We sell kitchen tools through supermarkets and need a hand-worked vegetable dicer for home cooks. It is a table-top press: food goes in, one hand pushes, and the dice collect in a container that belongs to the press.

1. Volume is 200,000 a year. Factory cost is to be at most 2.80 euros, unpacked.
2. One stroke must cut half a raw onion, up to 65 mm across and 40 mm high, into dice 8 to 10 mm across, with no more than 200 N at the hand.
3. Some users will lean on it with 400 N when hard food stalls. That must not break it.
4. The cut must finish, skin included. Nobody should have to pick food out from between the blades.
5. The container must hold at least one metric cup (250 ml), show its contents, and be marked in quarters of a cup. It must stay on when the press is turned over, and come off by hand.
6. Shut, the press must fit a drawer space 270 mm long, 100 mm wide and 110 mm high. It may weigh 350 g at most, and must hang from a 6 mm hook.
7. It must not skid on a smooth table. Opened, with a cupful of dice (165 g) in the container, it must stand without being held.
8. Everything must be safe with food, resist onion and lemon juice, and survive the top rack of a dishwasher. It must come apart for washing without tools.
9. We mould plastics and stamp strip steel. Our moulds can have side slides but no unscrewing cores. Hand work is limited to two minutes a unit.

**Design reasoning**

**From the onion to the hand**

1. **Cutting force.** At a 9.5 mm pitch, a 65 mm onion meets about 700 mm of edge. Thick blades need 1 to 1.6 N/mm, so 700 N or more if all enter together. Thin blades that enter in turn should need 400 to 500 N. This is an estimate to test.

2. **A lever with the grid between hinge and hand.** A straight push would need the full 500 N, against 200 N allowed. With the grid 80 mm from the hinge and the hand at 210 mm, the ratio is 2.6, and 500 N needs 190 N. At 200 N the grid receives 525 N and the hinge 325 N. A lean of 400 N doubles both.

3. **Blades in the arm, container on top.** The alternative fixes the grid in the base, above a container. A 72 mm round container for 250 ml is then over 60 mm deep, and a frame must stand round it: 630 mm of wall, 60 mm high and 2.5 mm thick, is about 99 g of ABS. With the dice driven upward, the base can be 14 mm deep, and its side walls and ribs weigh about 60 g. That serves the mass and cost limits.

**Getting the dice out of the grid**

4. **Window and pitch.** The window is 72 mm across. Blades 0.46 mm thick at 9.5 mm pitch leave 9.04 mm openings. Seven blades run each way, in four lengths from 52 to 78 mm.

5. **A stud for every opening.** The food rests on 52 studs. They stand 11 mm above the edges' lowest position and 3 mm above the blades' backs. Arm and base should flex about 7 mm at the grid under 200 N (an estimate to test), so the edges still pass the tips and cut the skin. As the force falls, the studs lift the dice clear.

6. **Hinge height.** The axis is 21 mm above the base's underside, about midway up the 15 to 26 mm band where edges and studs overlap. Through that band the cross blades' edges move less than 0.4 mm along the arm, so straight studs can fill the openings closely. They leave at least 0.87 mm to each blade at the foot. Where a cross blade passes on the hinge side, the flank is raked 7°, because the studs lean that way as the base bends.

7. **Stop at the grid.** The arm's rim lands on the base's panel ahead of and behind the studs, with the edges still 0.5 mm above it. Flex elsewhere cannot bring this stop on early.

**Blades that hold each other up**

8. **Slots on the right side.** Food pushes the blades upward, so their backs are in tension. The long blades are slotted from the edge and keep 5.1 mm of whole back. The cross blades are slotted from the back and bear on a long blade every 9.5 mm. With 525 N over a 65 mm onion, the middle long blade carries 98 N: 49 × (36 − 16.25) = 970 N·mm, or 490 MPa. Stainless 420 at 52 HRC yields near 1,450 MPa.

9. **Grid moulded into the arm.** A separate grid frame would add a piece, a fastening and a seam that holds juice. Moulding the arm round the blunt blade ends avoids all three, and serves the cost target.

**Keeping a shallow lever stiff**

10. **ABS for arm and base.** Polypropylene is cheaper, but at about 1,300 MPa against 2,300 the flex would grow from 7 to over 12 mm, more than the 11 mm by which the edges pass the studs.

11. **Ribs in the base.** The hinge bends it with 325 × 80 = 26 N·m. Seven 3 mm ribs, one under each long blade, keep the stress at 22 to 24 MPa by estimate. The same shell without ribs has a second moment of only about 4,000 mm⁴ and would reach 70 MPa. ABS yields near 45.

12. **Thick skirts on the arm.** The arm takes the same 26 N·m where the cup's seat cuts its deck away. Two skirts 24 mm deep and about 4 mm thick see 34 MPa if they carry it alone. At 3 mm they would see 45. The deck stays at 3 mm.

**Joints without tools**

13. **Snap hinge.** A steel pin would need clips and a tool to remove. Instead the base has 12 mm stubs with flats 8 mm apart, and the arm has keyhole seats with mouths 7.4 mm wide. Flats and mouths line up only with the arm upright, where a firm pull frees it. The open arm rests at 100° on two swells below the stubs. Two spurs behind the hinge carry the rear feet 36 mm back from the axis. Feet under the hinge block, 6.5 mm back, would leave the weight of the open press with a full cup only 3 to 4 mm inside their edge. The spurs stand 25 mm apart, so a hook still reaches its hole.

14. **Bayonet cup.** A thread inside the arm needs an unscrewing core. Two lugs under short ledges need only straight cores. The ledges cover 13° and two bumps click into the lugs. The cup is clear SAN with 2 mm walls.

**Making**

- Base: ABS injection moulding, gated under the tongue. Two slides form the undersides of the stubs. Two more core them from the rear, so that they drain.
- Arm: ABS moulded round the grid, gated under the nose so that the melt knits behind the window. Two slides form the hinge seats.
- Blades: stamped from strip, hardened, then ground to a 20° edge. The slots are 0.56 mm wide, 1.2 times the thickness, which a punch can stand.
- Cup: SAN injection moulding with a pin gate in its sunk floor and one slide for the scale.
- Bought: four rubber feet, 8 by 1.5 mm.

**Assembly**

1. Stand the cross blades edge down in a comb jig and push the long blades down across them.
2. Lay the grid in the mould and mould the arm.
3. Stick the feet into the base.
4. Hold the arm upright, snap it onto the stubs and fold it down.
5. Drop the cup in, 25° short of its stop, and twist.

**Check against the brief**

The changes called for below "before release" are not yet in the model: it still has the shallower blade backs, ribs and skirts and the shorter long-blade ends.

- Cost: not costed, so the 2.80 euros isn't shown; pieces and hand work have yet to be priced. The moulded-in grid, pinless hinge and shallow base serve it.
- Dice: met, 9.04 mm openings. A 65 mm onion lies wholly within the ground edges.
- Force: to be tested; 190 N at the upper estimate.
- 400 N lean: not met by estimate. The base comes to an estimated 44 to 48 MPa, the skirts to 68 if they carry it alone, and the seat's cutout corners go higher and may whiten. The middle blade sees 980 MPa under 65 mm food, but about 1,600 under a hard piece 48 mm across, so it can bend. Each of its ends then presses 132 N onto 3 × 0.46 mm of ABS, or 96 MPa less what the plug through its hole takes. A fruit stone can bend the grid below 200 N. At 400 N the hinge takes 650 N. The stress in its stubs and jaws is still to be worked out, and they must be thickened if it reaches yield. Before release, the blades' backs, the base's ribs and the arm's skirts must be deepened, and the long blades' ends set further into the arm, until 400 N on a small hard piece, such as a carrot, leaves them all, the cutout corners and the ABS round those ends below yield. That will cost height, mass and taller studs.
- Complete cut and clear grid: to be tested.
- Container: met, 289 ml to the brim, clear, with four quarter-cup marks. Staying on when turned over is to be tested, since only the bumps resist the 13° turn.
- Drawer: met, 260 by 88 by 94.5 mm. Mass: met by estimate, about 305 g. Hook: met, with an 8 by 13 mm hole.
- Skidding: to be tested. In a hard cut the hinge end lifts, and the front feet under the hand carry the load. They stand 3 mm behind the hand in the model, and must move ahead of it to keep the hinge end down.
- Standing open: met by estimate. With a full cup the weight should fall about 33 mm inside the rear feet's edge: 3 to 4 mm, and the 36 − 6.5 = 29.5 mm that the spurs add. Dropped back with a full cup, the arm may still tip the press; that is to be tested.
- Food, juice and dishwasher: materials chosen for it; to be tested. Apart without tools: not shown. The cup twists off and the upright arm pulls off, but the pull, and the strain in the jaws as their 7.4 mm mouths pass the 8 mm flats, must be calculated first.
- Moulds: met, slides only. Two minutes of hand work: to be timed; the 14 blades take most of it.
- The ribs are thick for the deck and may show as faint sink marks. Whether the buyer will take these is an open question; if not, the ribs must be thinner where they meet the deck.

design.py (build123d, millimetres) builds the pieces and their assembly, and ends with product, the parts list, where each made piece names the folder of its shop programs. Its other words: bodies: what moves as one, the first standing still; joins: how the copies of a body hold; joints: a tree, each at 0 in the pose drawn; holds_by: the pair that keeps a setting, or hand, or load; stops: copies that meet at the end of a range; order: each copy with the way it comes from, and how far; show: about six seconds of the product at work; yearly: how many are made in a year; spec: the ratings, loads, sizes and flows of such a product; turn: leaves its place by turning.

FILE: design.py
"""Lever vegetable dicer. The hinge lies at x = 0; the arm is drawn shut, and heights are from the base's underside."""

import math
from functools import cache

from build123d import *


# Hinge; angles are degrees from shut
POSE = 17
RELEASE, WIDE_OPEN = 90, 100  # where the arm pulls off its stubs, and where it rests
HINGE_Z, HINGE_PLAY = 21, 0.3
STUB_D, STUB_FLATS, STUB_END = 12, 8, 36
STUB_CORE, STUB_WALL = (4.4, 5.6), 2.6
CHEEK_Y, HEEL_X, HEEL_R = 29, -7.5, 18.7
JAW_R, WAIST_X, MOUTH_BITE, MOUTH_FLARE = 9, -6, 0.6, 12  # the mouth's waist is narrower than the flats
REST_X, REST_R, REST_BITE = -0.6, 3, 0.8  # the swells that the open arm rests on

# Grid
GRID_X, WINDOW_R = 80, 36
PITCH, ROWS = 9.5, 3  # blades to each side of the middle one
BACK_Z = 23
BLADE_T, BLADE_H, EDGE_ANGLE, BLADE_CORNER = 0.46, 8, 20, 0.5
LAP_W, LAP_Y, RELIEF_D = 0.56, 2.8, 1.8  # the slots' round floors bear on each other this far from the edge
BLADE_END_R, ANCHOR_D, ANCHOR_IN = 39, 1.5, 1.4  # the ends that are moulded in
TAB_Y, LAND = 1.5, 1.5  # the ends are blunt tabs, which begin this far inside the window
MARK_R = 0.5
RIM_R, RIM_Y, RIM_GAP = 40.5, 38.2, 1.5  # the rim, its flats beside the skirts, and the gap there

# Arm
WALL, SKIRT_WALL, SKIRT_INNER_R = 3, 4.5, 1000  # the skirts thicken beside the window
ARM_DRAFT, ARM_EDGE, CROWN_R = 1.5, 5, 240
ARM_SIDE = (76, 44, 455)  # an arc in plan: x of its widest point, half the width there, radius
ARM_ENDS, SKIRT_Z = (-11.5, 220.5), 2.5
DECK = [(8, 28.5), (85, 34), (198, 21.5)]  # x and z along its middle
HUMP, RIDGE = (-10.5, 38.5), (217.5, 38.5)  # corners of the side view, before rounding
HUMP_R, RIDGE_R, BLEND_R = 9.5, 9, 7
YOKE_X, YOKE_GAP, YOKE_R = (11, 19), 1, 3.5  # the deck's rear edge, at the cheeks and in the middle
ARCH_W, ARCH_Z, ARCH_R = 31, 19.5, 5
SEAT_R, SEAT_Z, CUTOUT_W, COLLAR_R, COLLAR_Z = 42.5, 26.5, 48, 37.9, 29
CUTOUT_R = 1.5
SEAT_WALL, RIB_T, ARM_RIB_Y, ARM_RIB_Z = 3.6, 1.6, 12, 17

# Base
BASE_DRAFT, BASE_EDGE, BASE_CORNER = 3, 2.8, 6
BASE_WALL = 3.5
BLOCK_WALL = 3
BASE_SIDE, BASE_ENDS, BASE_Z = (84, 38.5, 440), (14, 201.5), 14
FALL_R = 900  # the deck falls on this arc from the panel to the tongue
TONGUE_X, TONGUE_R, TONGUE_T, TONGUE_BLEND = 194, 23.5, 3.5, 2
HOLLOW_R, HOLLOW_DEEP = 130, 2.5  # for the finger on the tongue
PAD_L, PAD_Z = 78, 14.5  # the panel round the studs
BLOCK_REAR, BLOCK_CORNER, BLOCK_EDGE = (-8.5, -18.5), 3.5, 2
BLOCK_TOP, BLOCK_TOP_R = [(24, 28), (8, 26), (-4, 33.5), (-30, 7.5)], 9
DISH_X, DISH_Z, DISH, DISH_CORNER, DISH_BLEND, DISH_DRAFT = -1, 12, (17, 30), 8, 6, 18
HANG_X, HANG = -5.5, (4, 6.5)
STUD_W, STUD_R = 7.3, 34.6
STUD_Z, STUD_DRAFT, STUD_CORNER, STUD_CHAMFER = 26, 1.5, 1, 0.4  # tall enough to clear the grid while arm and base bend
STUD_RAKE, RAKE_LEAD = 7, 0.3  # on the flanks toward the hinge, for the studs lean that way as the base bends in a cut
STUD_CORE, STUD_WALL, CORE_AHEAD = 3.8, 1.8, 0.5
FOOT_D, FOOT_H, FOOT_SUNK, FOOT_CORE = 8, 1.5, 1, 5
REAR_FOOT, FRONT_FOOT = (-36, 19), (207, 11)  # behind the open arm's weight and under the hand
SPUR_W, SPUR_Z, SPUR_ROOT, SPUR_CORE = 13, 10, -8, (-27, -18)  # the spurs behind the hinge, which carry the rear feet
POST, POST_D = (-6.5, 22.3), 10.4  # hollow posts against the walls that carry the stubs
BASE_RIB_T, CROSS_RIBS = 3, (42, 126, 168)
RIB_SPANS = [(0, BASE_ENDS[1]), (0, BASE_ENDS[1]), (REAR_FOOT[0], CROSS_RIBS[2]), CROSS_RIBS[:2]]  # from the middle outward

# Cup; heights are from its mouth, angles from +x
CUP_R, CUP_TOP_R, CUP_H, CUP_WALL, CUP_CORNER = 40.5, 39, 67.5, 2, 8
STAND_R, FLOOR_SUNK, CUP_RING, GATE_R, GATE_H = 30, 1, (10, 0.6), 1.5, 0.3
BEAD_R, BEAD_H = 41.5, 5
LUG_R, LUG_H, LUG_FROM, LUG_ARC = 44, 2.5, -146, 42
TWIST, LUG_PLAY, LUG_LEAD = 25, 0.3, 1  # the turn that frees the lugs, their play under the deck and their lead-in
LEDGE_ARC, POCKET_R, POCKET_W = 13, 42.8, 3.4  # the ledges, and the slots under them
DETENT_AT, DETENT_R, DETENT_BITE = -140, 5, 0.4
SCALE_AT, SCALE_ML, TICK_ARC, TICK_R, TICK_DEEP = -26, [250 * k / 4 for k in (1, 2, 3, 4)], 9, 0.5, 0.2

DRAFT = 0.5  # on ribs and running faces
TALL, WIDE = 40, 120  # beyond the arm and the base
FEET = [(x, way * y) for x, y in (REAR_FOOT, FRONT_FOOT) for way in (-1, 1)]
TO_GRID = Pos(-GRID_X, 0, -BACK_Z)
UPRIGHT = (Align.CENTER, Align.CENTER, Align.MIN)


def tan(degrees):
    return math.tan(math.radians(degrees))


def lens(side, ends, inset=0.0):
    """The plan between two arcs, cut off square at both ends."""
    x, half, radius = side
    with BuildSketch() as plan:
        with Locations((sum(ends) / 2, 0)):
            Rectangle(ends[1] - ends[0] - 2 * inset, WIDE)
        for way in (1, -1):
            with Locations((x, way * (half - radius))):
                Circle(radius - inset, mode=Mode.INTERSECT)
    return plan.sketch


def bowed(rear, front, half):
    """A plan with straight sides and bowed ends; rear and front give x at the sides and in the middle."""
    with BuildSketch() as plan:
        with BuildLine():
            a, b = (ThreePointArc((side, -half), (middle, 0), (side, half)) for side, middle in (front, rear))
            Line(a @ 0, b @ 0)
            Line(a @ 1, b @ 1)
        make_face()
    return plan.sketch


def sectors(inner, outer, start, arc):
    """Two opposite pieces of a ring."""
    with BuildSketch() as plan:
        with BuildLine():
            a, b = (CenterArc((0, 0), r, start, arc) for r in (outer, inner))
            Line(a @ 0, b @ 0)
            Line(a @ 1, b @ 1)
        make_face()
        add(plan.sketch, rotation=180)
    return plan.sketch


def corner(sketch, point):
    return sketch.vertices().sort_by_distance((*point, 0))[0]


def sharp_edges(part):
    """The sharp edges above the table."""
    normals = {e: [f.normal_at(e @ 0.5) for f in part.faces() if e in f.edges()] for e in part.edges() if e.bounding_box().min.Z > 1}
    return [e for e, n in normals.items() if n[0].get_angle(n[-1]) > 10]


def base_body(inset):
    """The base's body, solid; inset by the wall, it is the room underneath."""
    with BuildPart() as body:
        with BuildSketch() as plan:
            add(lens(BASE_SIDE, BASE_ENDS, inset))
            with Locations((BASE_ENDS[1] - HOLLOW_DEEP + HOLLOW_R, 0)):
                Circle(HOLLOW_R + inset, mode=Mode.SUBTRACT)
            fillet(plan.vertices(), BASE_CORNER - inset)
        extrude(amount=BASE_Z, taper=BASE_DRAFT)
        with BuildSketch(Plane.XZ), Locations((GRID_X + PAD_L / 2, BASE_Z - FALL_R)):
            Circle(FALL_R - inset)
            Rectangle(2 * WIDE, FALL_R - inset, align=(Align.MAX, Align.MIN))
        extrude(amount=WIDE, both=True, mode=Mode.INTERSECT)
        fillet(sharp_edges(body.part), BASE_EDGE - inset / 2)
        with BuildSketch(), Locations((BASE_ENDS[0], 0)):  # the neck to the hinge block
            Rectangle(2 * BASE_CORNER + inset, 2 * (CHEEK_Y - 2 - inset))
        extrude(amount=BASE_Z - inset, taper=BASE_DRAFT)
    return body.part


def hinge_block(inset):
    """The base's raised end with its dish, solid; inset by the wall, it is the room underneath."""
    with BuildPart() as dish:
        with BuildSketch(Plane.XY.offset(DISH_Z - inset)), Locations((DISH_X, 0)):
            RectangleRounded(*DISH, DISH_CORNER)
            offset(amount=inset * tan(45 - DISH_DRAFT / 2))
        extrude(amount=TALL, taper=-DISH_DRAFT)
        fillet(dish.edges().group_by(Axis.Z)[0], DISH_BLEND + inset)
    with BuildPart() as block:
        with BuildSketch() as plan:
            add(bowed(BLOCK_REAR, [x - YOKE_GAP for x in YOKE_X], CHEEK_Y - HINGE_PLAY + HINGE_Z * tan(DRAFT)))
            fillet(plan.vertices(), BLOCK_CORNER)
            offset(amount=-inset)
        extrude(amount=TALL, taper=DRAFT)
        with BuildSketch(Plane.XZ) as side:
            Polygon((BLOCK_TOP[-1][0], -TALL), (BLOCK_TOP[0][0], -TALL), *BLOCK_TOP, align=None)
            fillet([corner(side, point) for point in BLOCK_TOP[1:3]], BLOCK_TOP_R)
            offset(amount=-inset)
        extrude(amount=WIDE, both=True, mode=Mode.INTERSECT)
        if not inset:
            fillet(sharp_edges(block.part), BLOCK_EDGE)
        add(dish.part, mode=Mode.SUBTRACT)
        if not inset:
            fillet(sharp_edges(block.part), BLOCK_EDGE / 2)
    return block.part


def both_sides(x, y):
    return [(x, -y), (x, y)]


def stud_plans(size, radius, z, ahead=0):
    """One plan for each opening of the grid; those at the border are trimmed to the window."""
    with BuildSketch() as field:
        with GridLocations(PITCH, PITCH, 2 * ROWS + 2, 2 * ROWS + 2):
            Rectangle(size - 2 * STUD_CORNER, size - 2 * STUD_CORNER)
        Circle(radius - STUD_CORNER, mode=Mode.INTERSECT)
    return [Pos(GRID_X + ahead, 0, z) * Face(f.outer_wire().offset_2d(STUD_CORNER)) for f in field.faces() if f.area > 0.1]


@cache
def make_base():
    roof, high, flank = BASE_Z - BASE_WALL, STUD_Z - PAD_Z, (PITCH - STUD_W) / 2
    raked = flank + (high - RAKE_LEAD) * tan(STUD_RAKE)
    with BuildPart() as ribs:  # the base is a beam from hinge to hand, with a rib under each long blade
        with BuildSketch():
            for row, (start, end) in enumerate(RIB_SPANS):
                with Locations(both_sides((start + end) / 2, row * PITCH)):
                    Rectangle(end - start, BASE_RIB_T)
        extrude(amount=TALL, taper=-DRAFT)
        with BuildSketch(), Locations([(x, 0) for x in CROSS_RIBS]):
            Rectangle(RIB_T, WIDE)
        extrude(amount=TALL, taper=-DRAFT)
        with Locations(both_sides(*POST)):
            Cone(POST_D / 2, POST_D / 2 + TALL * tan(DRAFT), TALL, align=UPRIGHT)
            Cone(FOOT_CORE / 2, FOOT_CORE / 2 - TALL * tan(DRAFT), TALL, align=UPRIGHT, mode=Mode.SUBTRACT)
    with BuildPart() as studs:
        extrude(stud_plans(STUD_W, STUD_R, PAD_Z), high, taper=STUD_DRAFT)
        chamfer(studs.edges().group_by(Axis.Z)[-1], STUD_CHAMFER)
        with BuildSketch(Plane.XZ), Locations((GRID_X, PAD_Z)), GridLocations(PITCH, 0, 2 * ROWS + 1, 1):  # room ahead of each cross blade
            Polygon((0, 0), (flank, 0), (raked, high - RAKE_LEAD), (raked + RAKE_LEAD, high), (0, high), align=None)
        extrude(amount=WIDE, both=True, mode=Mode.SUBTRACT)
    with BuildPart() as stub:
        with BuildSketch(Plane.XZ.offset(-STUB_END)), Locations((0, HINGE_Z)):
            Circle(STUB_D / 2)
            Rectangle(STUB_FLATS, STUB_D, mode=Mode.INTERSECT)
        extrude(amount=STUB_END - CHEEK_Y + 1)
        with BuildSketch(Plane.YZ.offset(-STUB_FLATS / 2)), Locations((CHEEK_Y + STUB_CORE[0] / 2, HINGE_Z)):  # cored from the rear flat
            RectangleRounded(*STUB_CORE, 1.5)
        extrude(amount=STUB_FLATS - STUB_WALL, taper=3, mode=Mode.SUBTRACT)
        with BuildSketch(), Locations((REST_X, CHEEK_Y + REST_BITE - REST_R)):  # the upper jaw lands on this swell, and springs past it if forced
            Circle(REST_R + (HINGE_Z - JAW_R) * tan(DRAFT))
        extrude(amount=HINGE_Z - JAW_R - HINGE_PLAY, taper=DRAFT)
    with BuildPart() as spurs:  # apart, so that a hook still reaches its hole
        with BuildSketch(), Locations(both_sides((REAR_FOOT[0] + SPUR_ROOT) / 2, REAR_FOOT[1])):
            SlotCenterToCenter(SPUR_ROOT - REAR_FOOT[0], SPUR_W)
        extrude(amount=SPUR_Z, taper=BASE_DRAFT)
        fillet(spurs.edges().group_by(Axis.Z)[-1], BLOCK_EDGE)
    with BuildPart() as base:
        with Locations((TONGUE_X, 0)):
            Cylinder(TONGUE_R, TONGUE_T, align=UPRIGHT)
        fillet(base.edges().sort_by(Axis.Z)[-1], BASE_EDGE)
        add(base_body(0))
        fillet([e for e in sharp_edges(base.part) if e.center().X > TONGUE_X], TONGUE_BLEND)
        add([hinge_block(0), spurs.part, stub.part, stub.part.mirror(Plane.XZ)])
        with BuildSketch(Plane.XY.offset(BASE_Z)) as pad:
            add(lens((BASE_SIDE[0], STUD_R + 0.3, BASE_SIDE[2]), (GRID_X - PAD_L / 2, GRID_X + PAD_L / 2)))
            fillet(pad.vertices(), 2.5)
        extrude(amount=PAD_Z - BASE_Z)
        add(studs.part)
        add(base_body(BASE_WALL) + hinge_block(BLOCK_WALL) - ribs.part, mode=Mode.SUBTRACT)
        extrude(stud_plans(STUD_CORE, STUD_R - STUD_WALL, roof, CORE_AHEAD), STUD_Z - STUD_WALL - roof, taper=DRAFT, mode=Mode.SUBTRACT)
        with Locations(FEET):
            Cylinder(FOOT_D / 2 + 0.2, FOOT_SUNK, align=UPRIGHT, mode=Mode.SUBTRACT)
        with BuildSketch():  # the spurs are cored from below, over the feet and ahead of them
            with Locations(both_sides(*REAR_FOOT)):
                Circle(FOOT_CORE / 2)
            with Locations(both_sides(sum(SPUR_CORE) / 2, REAR_FOOT[1])):
                SlotCenterToCenter(SPUR_CORE[1] - SPUR_CORE[0], SPUR_W - 2 * BASE_WALL)
        extrude(amount=SPUR_Z - BASE_WALL, taper=DRAFT, mode=Mode.SUBTRACT)
        with BuildSketch(), Locations((HANG_X, 0)):
            Ellipse(*HANG)
        extrude(amount=TALL, mode=Mode.SUBTRACT)
    return base.part


def make_foot():
    """A bought rubber foot"""
    with BuildPart() as foot:
        with BuildSketch():
            Circle(FOOT_D / 2)
        extrude(amount=-FOOT_H, taper=20)
    return foot.part


def arm_hull(inset):
    """The arm, solid: its side view, swung about a low axis for the crown and trimmed to its plan."""
    crown = Axis((0, 0, DECK[1][1] - CROWN_R), (1, 0, 0))
    with BuildSketch() as side:
        with BuildLine():
            ThreePointArc(*DECK)
            Polyline(DECK[-1], RIDGE, (ARM_ENDS[1], -10), (ARM_ENDS[0], -10), HUMP, DECK[0])
        make_face()
        for point, radius in ((HUMP, HUMP_R), (RIDGE, RIDGE_R), (DECK[0], BLEND_R), (DECK[-1], BLEND_R)):
            fillet(corner(side, point), radius)
        offset(amount=-inset)
    with BuildPart() as hull:
        revolve(side.face().transform_geometry(Plane.XZ.reverse_transform).rotate(crown, -12), crown, 24)
        with BuildSketch(Plane.XY.offset(SKIRT_Z)):
            add(lens(ARM_SIDE, (ARM_ENDS[0] - 5, ARM_ENDS[1] + 5), inset))
        extrude(amount=TALL, taper=ARM_DRAFT, mode=Mode.INTERSECT)
        flanks = hull.faces().sort_by(Axis.Y)
        fillet([e for f in (flanks[0], flanks[-1]) for e in f.edges() if e.center().Z > SKIRT_Z + 1], ARM_EDGE - inset)
    return hull.part


def cup_seat(grown):
    """The round seat with its two side cutouts."""
    with BuildPart() as seat:
        with BuildSketch(Plane.XY.offset(SEAT_Z - grown)), Locations((GRID_X, 0)):
            Rectangle(CUTOUT_W + 2 * grown, WIDE)
        extrude(amount=TALL, taper=-1)
        fillet(seat.edges().filter_by(Axis.Y).group_by(Axis.Z)[0], CUTOUT_R + grown)
        with BuildSketch(Plane.XY.offset(SEAT_Z - grown)), Locations((GRID_X, 0)):
            Circle(SEAT_R + grown)
        extrude(amount=TALL, taper=-1)
    return seat.part


def yoke():
    """The opening between the cheeks, which takes the base's hinge block."""
    with BuildPart() as cut:
        with BuildSketch() as plan:
            add(bowed([x - HUMP_R for x in BLOCK_REAR], YOKE_X, CHEEK_Y + HINGE_Z * tan(DRAFT)))
            fillet(plan.vertices(), YOKE_R)
        extrude(amount=TALL, taper=DRAFT)
    return cut.part


def keyhole():
    """The hinge seats, their mouths, which snap over the stubs' flats, and the room behind the heels."""
    waist = (STUB_FLATS - MOUTH_BITE) / 2
    mouth = [(x, waist + abs(x - WAIST_X) * tan(MOUTH_FLARE)) for x in (0, WAIST_X, -HEEL_R)]
    with BuildSketch() as heel:
        Circle(HEEL_R)
        split(bisect_by=Plane.YZ.offset(HEEL_X))
    with BuildPart() as cut:
        with BuildSketch(Plane.XZ), Locations((0, HINGE_Z)):
            Rectangle(TALL, TALL, align=Align.MAX)
            add(heel.sketch, mode=Mode.SUBTRACT)
            Circle((STUB_D + HINGE_PLAY) / 2)
            Polygon(*mouth, *[(x, -z) for x, z in reversed(mouth)], align=None)
        extrude(amount=WIDE, both=True)
    return cut.part


def arch():
    """The finger opening under the hand ridge."""
    with BuildPart() as cut:
        with BuildSketch(Plane.YZ.offset(ARM_ENDS[1] - WALL)) as opening:
            Trapezoid(ARCH_W, ARCH_Z, 87, align=(Align.CENTER, Align.MIN))
            fillet(opening.vertices().group_by(Axis.Y)[-1], ARCH_R)
        extrude(amount=2 * WALL, both=True)
    return cut.part


def detents():
    """Two shallow bumps under the deck. The cup's mouth springs oval to pass them, and they click into notches in its lugs."""
    return PolarLocations(LUG_R + DETENT_R - DETENT_BITE, 2, DETENT_AT)


def lug_pockets():
    """The room for the cup's lugs under the ledges, cored through the seat's floor; its round end stops the twist."""
    high = SEAT_WALL + LUG_H + LUG_PLAY
    start = LUG_FROM + math.degrees(math.sqrt((POCKET_W / 2) ** 2 - (LUG_R - POCKET_R) ** 2) / LUG_R)
    with BuildPart() as cut:
        for z in (0, high):
            with BuildSketch(Plane.XY.offset(z)):
                with BuildLine(mode=Mode.PRIVATE):
                    arc = CenterArc((0, 0), POCKET_R, start, LEDGE_ARC - 1)
                SlotArc(arc, POCKET_W + 2 * (high - z) * tan(1))
        loft()
        with detents():
            Cone(DETENT_R - high * tan(1), DETENT_R, high, align=UPRIGHT, mode=Mode.SUBTRACT)
        add(cut.part, rotation=(0, 0, 180))
    return Pos(GRID_X, 0, SEAT_Z - SEAT_WALL) * cut.part


def lug_ways():
    """The ledges begin some way behind the cutouts, so that their cores leave the loaded corners whole"""
    with BuildPart() as cut:
        with BuildSketch(Plane.XY.offset(SEAT_Z)), Locations((GRID_X, 0)):
            add(sectors(BEAD_R, LUG_R + LUG_PLAY, LUG_FROM + LEDGE_ARC, LUG_ARC / 2))
        extrude(amount=TALL, taper=-1)
    return cut.part


def cells(inset):
    """The grid's plan without its corners: the eight cells there are too small for a stud, and the rim fills them."""
    near, far = (2 * (k * PITCH - inset) + BLADE_T for k in (ROWS - 1, ROWS))
    with BuildSketch() as plan:
        Rectangle(near, WIDE)
        Rectangle(WIDE, near)
        Rectangle(far, far)
    return plan.sketch


def window():
    """The passage through the rim, drafted both ways from the blades' backs."""
    between = [(k + 0.5) * PITCH for k in range(-ROWS, ROWS)]
    with BuildPart() as cut:
        with Locations((0, 0, PAD_Z)):
            Cone(WINDOW_R + 0.1, WINDOW_R, BACK_Z - PAD_Z, align=UPRIGHT)
        extrude(cells(0), TALL, mode=Mode.INTERSECT)
        with BuildSketch(Plane.XY.offset(PAD_Z)):  # fine grooves half way between the blades
            with PolarLocations(0, 4), Locations([(math.sqrt(WINDOW_R**2 - y**2), y) for y in between]):
                Circle(MARK_R)
        extrude(amount=BACK_Z - PAD_Z, taper=1)
        with Locations((0, 0, BACK_Z)):
            Cone(WINDOW_R, WINDOW_R + 0.2, COLLAR_Z - BACK_Z, align=UPRIGHT)
    return cut.part


@cache
def arm_body():
    """The arm without the room for the blades' ends. Its rim lands on the base's panel and ends the cut."""
    with BuildSketch() as rim, Locations((GRID_X, 0)):
        Circle(RIM_R)
        Rectangle(WIDE, 2 * RIM_Y, mode=Mode.INTERSECT)
    with BuildPart() as room:  # between the skirts and round the rim
        extrude(Pos(0, 0, SKIRT_Z) * lens((GRID_X, ARM_SIDE[1] - SKIRT_WALL, SKIRT_INNER_R), ARM_ENDS), TALL, taper=ARM_DRAFT)
        extrude(Pos(0, 0, SKIRT_Z) * offset(rim.sketch, RIM_GAP + 0.2, mode=Mode.PRIVATE), TALL, taper=DRAFT)
        add(arm_hull(WALL), mode=Mode.INTERSECT)
        add(cup_seat(SEAT_WALL), mode=Mode.SUBTRACT)
        with BuildSketch(Plane.XY.offset(PAD_Z)):
            add(rim.sketch)
            with Locations((GRID_X, 0)):  # webs to the skirts, which take the middle blade's ends
                Rectangle(WALL, WIDE)
        extrude(amount=TALL, taper=-1, mode=Mode.SUBTRACT)
        with BuildSketch(Plane.XZ), Locations((0, HINGE_Z)):  # the jaws round the stubs
            Circle(JAW_R)
            Polygon((-2 * JAW_R, 0), (JAW_R, 0), (JAW_R + 1, TALL), (-2 * JAW_R, TALL), align=None)
        extrude(amount=WIDE, both=True, mode=Mode.SUBTRACT)
        with BuildSketch(Plane.XY.offset(ARM_RIB_Z)), Locations(both_sides(GRID_X, ARM_RIB_Y)):
            Rectangle(DECK[-1][0] - GRID_X, RIB_T, align=(Align.MIN, Align.CENTER))
        extrude(amount=TALL, taper=-DRAFT, mode=Mode.SUBTRACT)
    with BuildPart() as arm:
        add(arm_hull(0))
        add([room.part, cup_seat(0), yoke(), keyhole(), arch(), lug_pockets(), lug_ways()], mode=Mode.SUBTRACT)
        with Locations((GRID_X, 0, SEAT_Z)):
            Cone(COLLAR_R, COLLAR_R - 0.2, COLLAR_Z - SEAT_Z, align=UPRIGHT)
        with Locations((GRID_X, 0)):
            add(window(), mode=Mode.SUBTRACT)
    return arm.part


@cache
def make_arm():
    """It is moulded round the grid and shrinks toward it, so its origin is the middle of the blades' backs."""
    with BuildPart() as arm:
        add(TO_GRID * arm_body())
        add(grid(), mode=Mode.SUBTRACT)
    return arm.part


def chord(radius, row):
    return 2 * math.sqrt(radius**2 - (row * PITCH) ** 2)


def blade_length(row):
    return 2 * math.floor(chord(BLADE_END_R, row) / 2)

def edge_length(row):
    """The ground edge ends short of the window's wall, or of a filled corner."""
    return math.floor(min(chord(WINDOW_R - LAND, row), 2 * ((2 * ROWS - 1 - row) * PITCH - LAND)))


def blade_outline(row):
    end, edge = blade_length(row) / 2, edge_length(row) / 2
    half = [(edge, 0), (edge, TAB_Y), (end, TAB_Y), (end, BLADE_H)]
    return half + [(-x, y) for x, y in reversed(half)]


def laps(row):
    """Where the other set crosses this blade."""
    return [k * PITCH for k in range(-ROWS, ROWS + 1) if abs(k * PITCH) < blade_length(row) / 2]


def seated(diameter):
    """From the centre of a round floor to the crossing blade that bears on it."""
    return math.sqrt(diameter**2 - BLADE_T**2) / 2


def lap_span(cross):
    """The long blades carry the load: they are slotted from the edge, and their backs, which are in tension, stay whole."""
    return (LAP_Y + seated(LAP_W), BLADE_H) if cross else (0, LAP_Y - seated(LAP_W))


def reliefs(row, cross):
    """The cross blades are slotted from the back, and a round hole ends each slot over the ground edge against cracks."""
    return [(x, LAP_Y + seated(RELIEF_D)) for x in laps(row) if cross and abs(x) < edge_length(row) / 2]


def anchors(row):
    return [(way * (blade_length(row) / 2 - ANCHOR_IN), (TAB_Y + BLADE_H) / 2) for way in (-1, 1)]

@cache
def make_blade(row, cross):
    """It lies flat, with its edge along x, bevelled from both sides."""
    bevel = BLADE_T / 2 / tan(EDGE_ANGLE / 2)
    low, high = lap_span(cross)
    with BuildPart() as blade:
        with BuildSketch() as flat:
            Polygon(*blade_outline(row), align=None)
            fillet(flat.vertices(), BLADE_CORNER)
            with Locations([(x, (low + high) / 2) for x in laps(row)]):
                SlotCenterToCenter(high - low, LAP_W, rotation=90, mode=Mode.SUBTRACT)
            if cross:
                with Locations(reliefs(row, cross)):
                    Circle(RELIEF_D / 2, mode=Mode.SUBTRACT)
            with Locations(anchors(row)):
                Circle(ANCHOR_D / 2, mode=Mode.SUBTRACT)
        extrude(amount=BLADE_T / 2, both=True)
        with BuildSketch(Plane.YZ):
            Polygon((0, 0), (2 * bevel, -BLADE_T), (TALL, 0), (2 * bevel, BLADE_T), align=None)
        extrude(amount=WIDE, both=True, mode=Mode.INTERSECT)
    return blade.part


def blades(row, cross):
    """The copies of one blade, standing on edge in the window."""
    return [Rot(Z=90 * cross) * Pos(0, k * PITCH, -BLADE_H) * Rot(X=90) * make_blade(row, cross) for k in sorted({-row, row})]


def grid():
    return [blade for cross in (False, True) for row in range(ROWS + 1) for blade in blades(row, cross)]


def cup_hull(inset):
    top = CUP_H - inset
    with BuildPart() as hull:
        with BuildSketch(Plane.XZ) as half:
            Polygon((0, 0), (CUP_R - inset, 0), (CUP_TOP_R - inset, top), (STAND_R, top), (STAND_R - 4 * FLOOR_SUNK, top - FLOOR_SUNK), (0, top - FLOOR_SUNK), align=None)
            fillet(corner(half, (CUP_TOP_R, top)), CUP_CORNER - inset)
        revolve()
    return hull.part


def level(ml):
    """How far from the mouth so much stands in the upturned cup."""
    narrow, slope = CUP_TOP_R - CUP_WALL, (CUP_R - CUP_TOP_R) / (CUP_H - CUP_WALL)
    lost = 2 * math.pi * narrow * (1 - math.pi / 4) * (CUP_CORNER - CUP_WALL) ** 2 + math.pi * STAND_R**2 * FLOOR_SUNK
    radius = (narrow**3 + 3 * slope * (1000 * ml + lost) / math.pi) ** (1 / 3)
    return CUP_H - CUP_WALL - (radius - narrow) / slope


@cache
def make_cup():
    with BuildPart() as lugs:
        extrude(sectors(CUP_R - 1, LUG_R, LUG_FROM, LUG_ARC), LUG_H, dir=(0, 0, 1))
        chamfer(lugs.edges().filter_by(GeomType.LINE).group_by(Axis.Z)[-1], LUG_LEAD)
        with detents():
            Cylinder(DETENT_R + 0.1, LUG_H, align=UPRIGHT, mode=Mode.SUBTRACT)
    with BuildPart() as cup:
        add(cup_hull(0))
        Cone(BEAD_R, BEAD_R - 0.1, BEAD_H, align=UPRIGHT)
        chamfer(cup.faces().filter_by(Axis.Z).sort_by(Axis.Z)[1].outer_wire().edges(), 0.8)
        add(lugs.part)
        add(cup_hull(CUP_WALL), mode=Mode.SUBTRACT)
        with Locations((0, 0, CUP_H - FLOOR_SUNK)):
            Torus(*CUP_RING)
            Cylinder(GATE_R, GATE_H, align=UPRIGHT)  # the gate mark
        with BuildSketch(Plane.XZ.rotated((0, 0, SCALE_AT))):
            with Locations([(CUP_R - (CUP_R - CUP_TOP_R) * z / CUP_H + TICK_R - TICK_DEEP, z) for z in map(level, SCALE_ML)]):
                Circle(TICK_R)
        revolve(revolution_arc=TICK_ARC, mode=Mode.SUBTRACT)
    return cup.part


BASE = Pos(0, 0, FOOT_H - FOOT_SUNK)
PIVOT = BASE * Pos(0, 0, HINGE_Z)
ARM = PIVOT * Rot(Y=-POSE) * Pos(0, 0, -HINGE_Z)
GRID = ARM * Pos(GRID_X, 0, BACK_Z)
CUP = ARM * Pos(GRID_X, 0, SEAT_Z)
UP = CUP.z_axis.direction
HINGE = {"at": PIVOT.position, "axis": [0, -1, 0]}
BAYONET = {"at": CUP.position, "axis": UP}
FULL_TWIST = -LUG_FROM - LUG_ARC - math.degrees(math.acos((CUTOUT_W - 1.5 * CUTOUT_R) / 2 / LUG_R))  # the lugs meet the cutouts' far corners
LONG, CROSS = ([f"{kind} blade {copy}" for copy in ("A-1", "B-1", "B-2", "C-1", "C-2", "D-1", "D-2")] for kind in ("Long", "Cross"))
RUBBERS = [f"Foot-{k + 1}" for k in range(len(FEET))]
WHITE = {"material": "ABS", "finish": "white plastic"}
BLADE = {"material": "stainless steel 420", "finish": "stainless steel"}

product = {
    "name": "Lever vegetable dicer with collecting cup",
    "yearly": 200000,
    "pieces": {
        "Base": {"folder": "base", **WHITE},
        "Arm": {"folder": "arm", **WHITE},
        "Cup": {"folder": "cup", "material": "SAN", "finish": "clear"},
        **{f"{kind} blade {size}": {"folder": f"{kind}_blade_{size}".lower(), **BLADE} for kind in ("Long", "Cross") for size in "ABCD"},
        "Foot": {"bought": f"FOOT {FOOT_D}x{FOOT_H}", "finish": "light grey rubber"},
    },
    "bodies": {"base": ["Base-1", *RUBBERS], "arm": ["Arm-1", *LONG, *CROSS], "cup": ["Cup-1"]},
    "joins": [
        *[["Arm-1", blade, "overmould"] for blade in LONG + CROSS],
        *[[foot, "Base-1", "glue"] for foot in RUBBERS],
        ["Arm-1", "Base-1", "snap"],
    ],
    "joints": [
        # Upright, a firm pull also snaps the arm off its stubs
        {"name": "lift", "type": "hinge", "on": "base", "moves": "arm", **HINGE, "range": [-POSE, WIDE_OPEN - POSE], "holds_by": "posed"},
        # A bayonet, held shut by its two detents; from TWIST on the cup also lifts out
        {"name": "twist", "type": "hinge", "on": "arm", "moves": "cup", **BAYONET, "range": [0, FULL_TWIST], "holds_by": ["Cup-1", "Arm-1"]},
    ],
    "stops": [
        *[{"joint": "lift", "at": at - POSE, "between": ["Arm-1", "Base-1"]} for at in (0, WIDE_OPEN)],
        *[{"joint": "twist", "at": at, "between": ["Cup-1", "Arm-1"]} for at in (0, FULL_TWIST)],
    ],
    "order": [
        {"group": "lever", "steps": [
            {"put": CROSS},
            {"put": LONG, "from": UP, "travel": 10},
            {"put": ["Arm-1"], "from": UP, "travel": 30},  # it has no way in, but is moulded round the blades
        ]},
        {"group": "stand", "steps": [{"put": ["Base-1"]}, {"put": RUBBERS, "from": [0, 0, -1], "travel": 5}]},
        {"put": ["@stand"]},
        {"put": ["@lever"], "turn": {**HINGE, "angle": RELEASE - POSE}, "from": [0, 0, 1], "travel": 30},
        {"put": ["Cup-1"], "turn": {**BAYONET, "angle": TWIST}, "from": UP, "travel": 20},
    ],
    "show": [
        {"move": {"lift": 50}, "seconds": 1.5},
        {"move": {"lift": -POSE}, "seconds": 0.8},
        {"move": {"lift": 30}, "seconds": 1},
        {"move": {"lift": -POSE}, "seconds": 0.7},
        {"move": {"twist": TWIST}, "seconds": 0.7},
        {"move": {"twist": 0}, "seconds": 0.6},
        {"move": {"lift": 0}, "seconds": 0.7},
    ],
    "spec": {"loads": [
        {"joint": "lift", "newtons": 200},
        {"joint": "lift", "newtons": 400},  # leaning on the ridge when hard food stalls the cut
    ]},
}

if __name__ == "__main__":
    assembly = Compound(children=[
        BASE * make_base(),  # Base-1
        GRID * make_arm(),  # Arm-1
        CUP * make_cup(),  # Cup-1
        *[GRID * blade for blade in blades(0, False)],  # Long blade A
        *[GRID * blade for blade in blades(1, False)],  # Long blade B
        *[GRID * blade for blade in blades(2, False)],  # Long blade C
        *[GRID * blade for blade in blades(3, False)],  # Long blade D
        *[GRID * blade for blade in blades(0, True)],  # Cross blade A
        *[GRID * blade for blade in blades(1, True)],  # Cross blade B
        *[GRID * blade for blade in blades(2, True)],  # Cross blade C
        *[GRID * blade for blade in blades(3, True)],  # Cross blade D
        *[BASE * Pos(x, y, FOOT_SUNK) * make_foot() for x, y in FEET],  # Foot
    ])
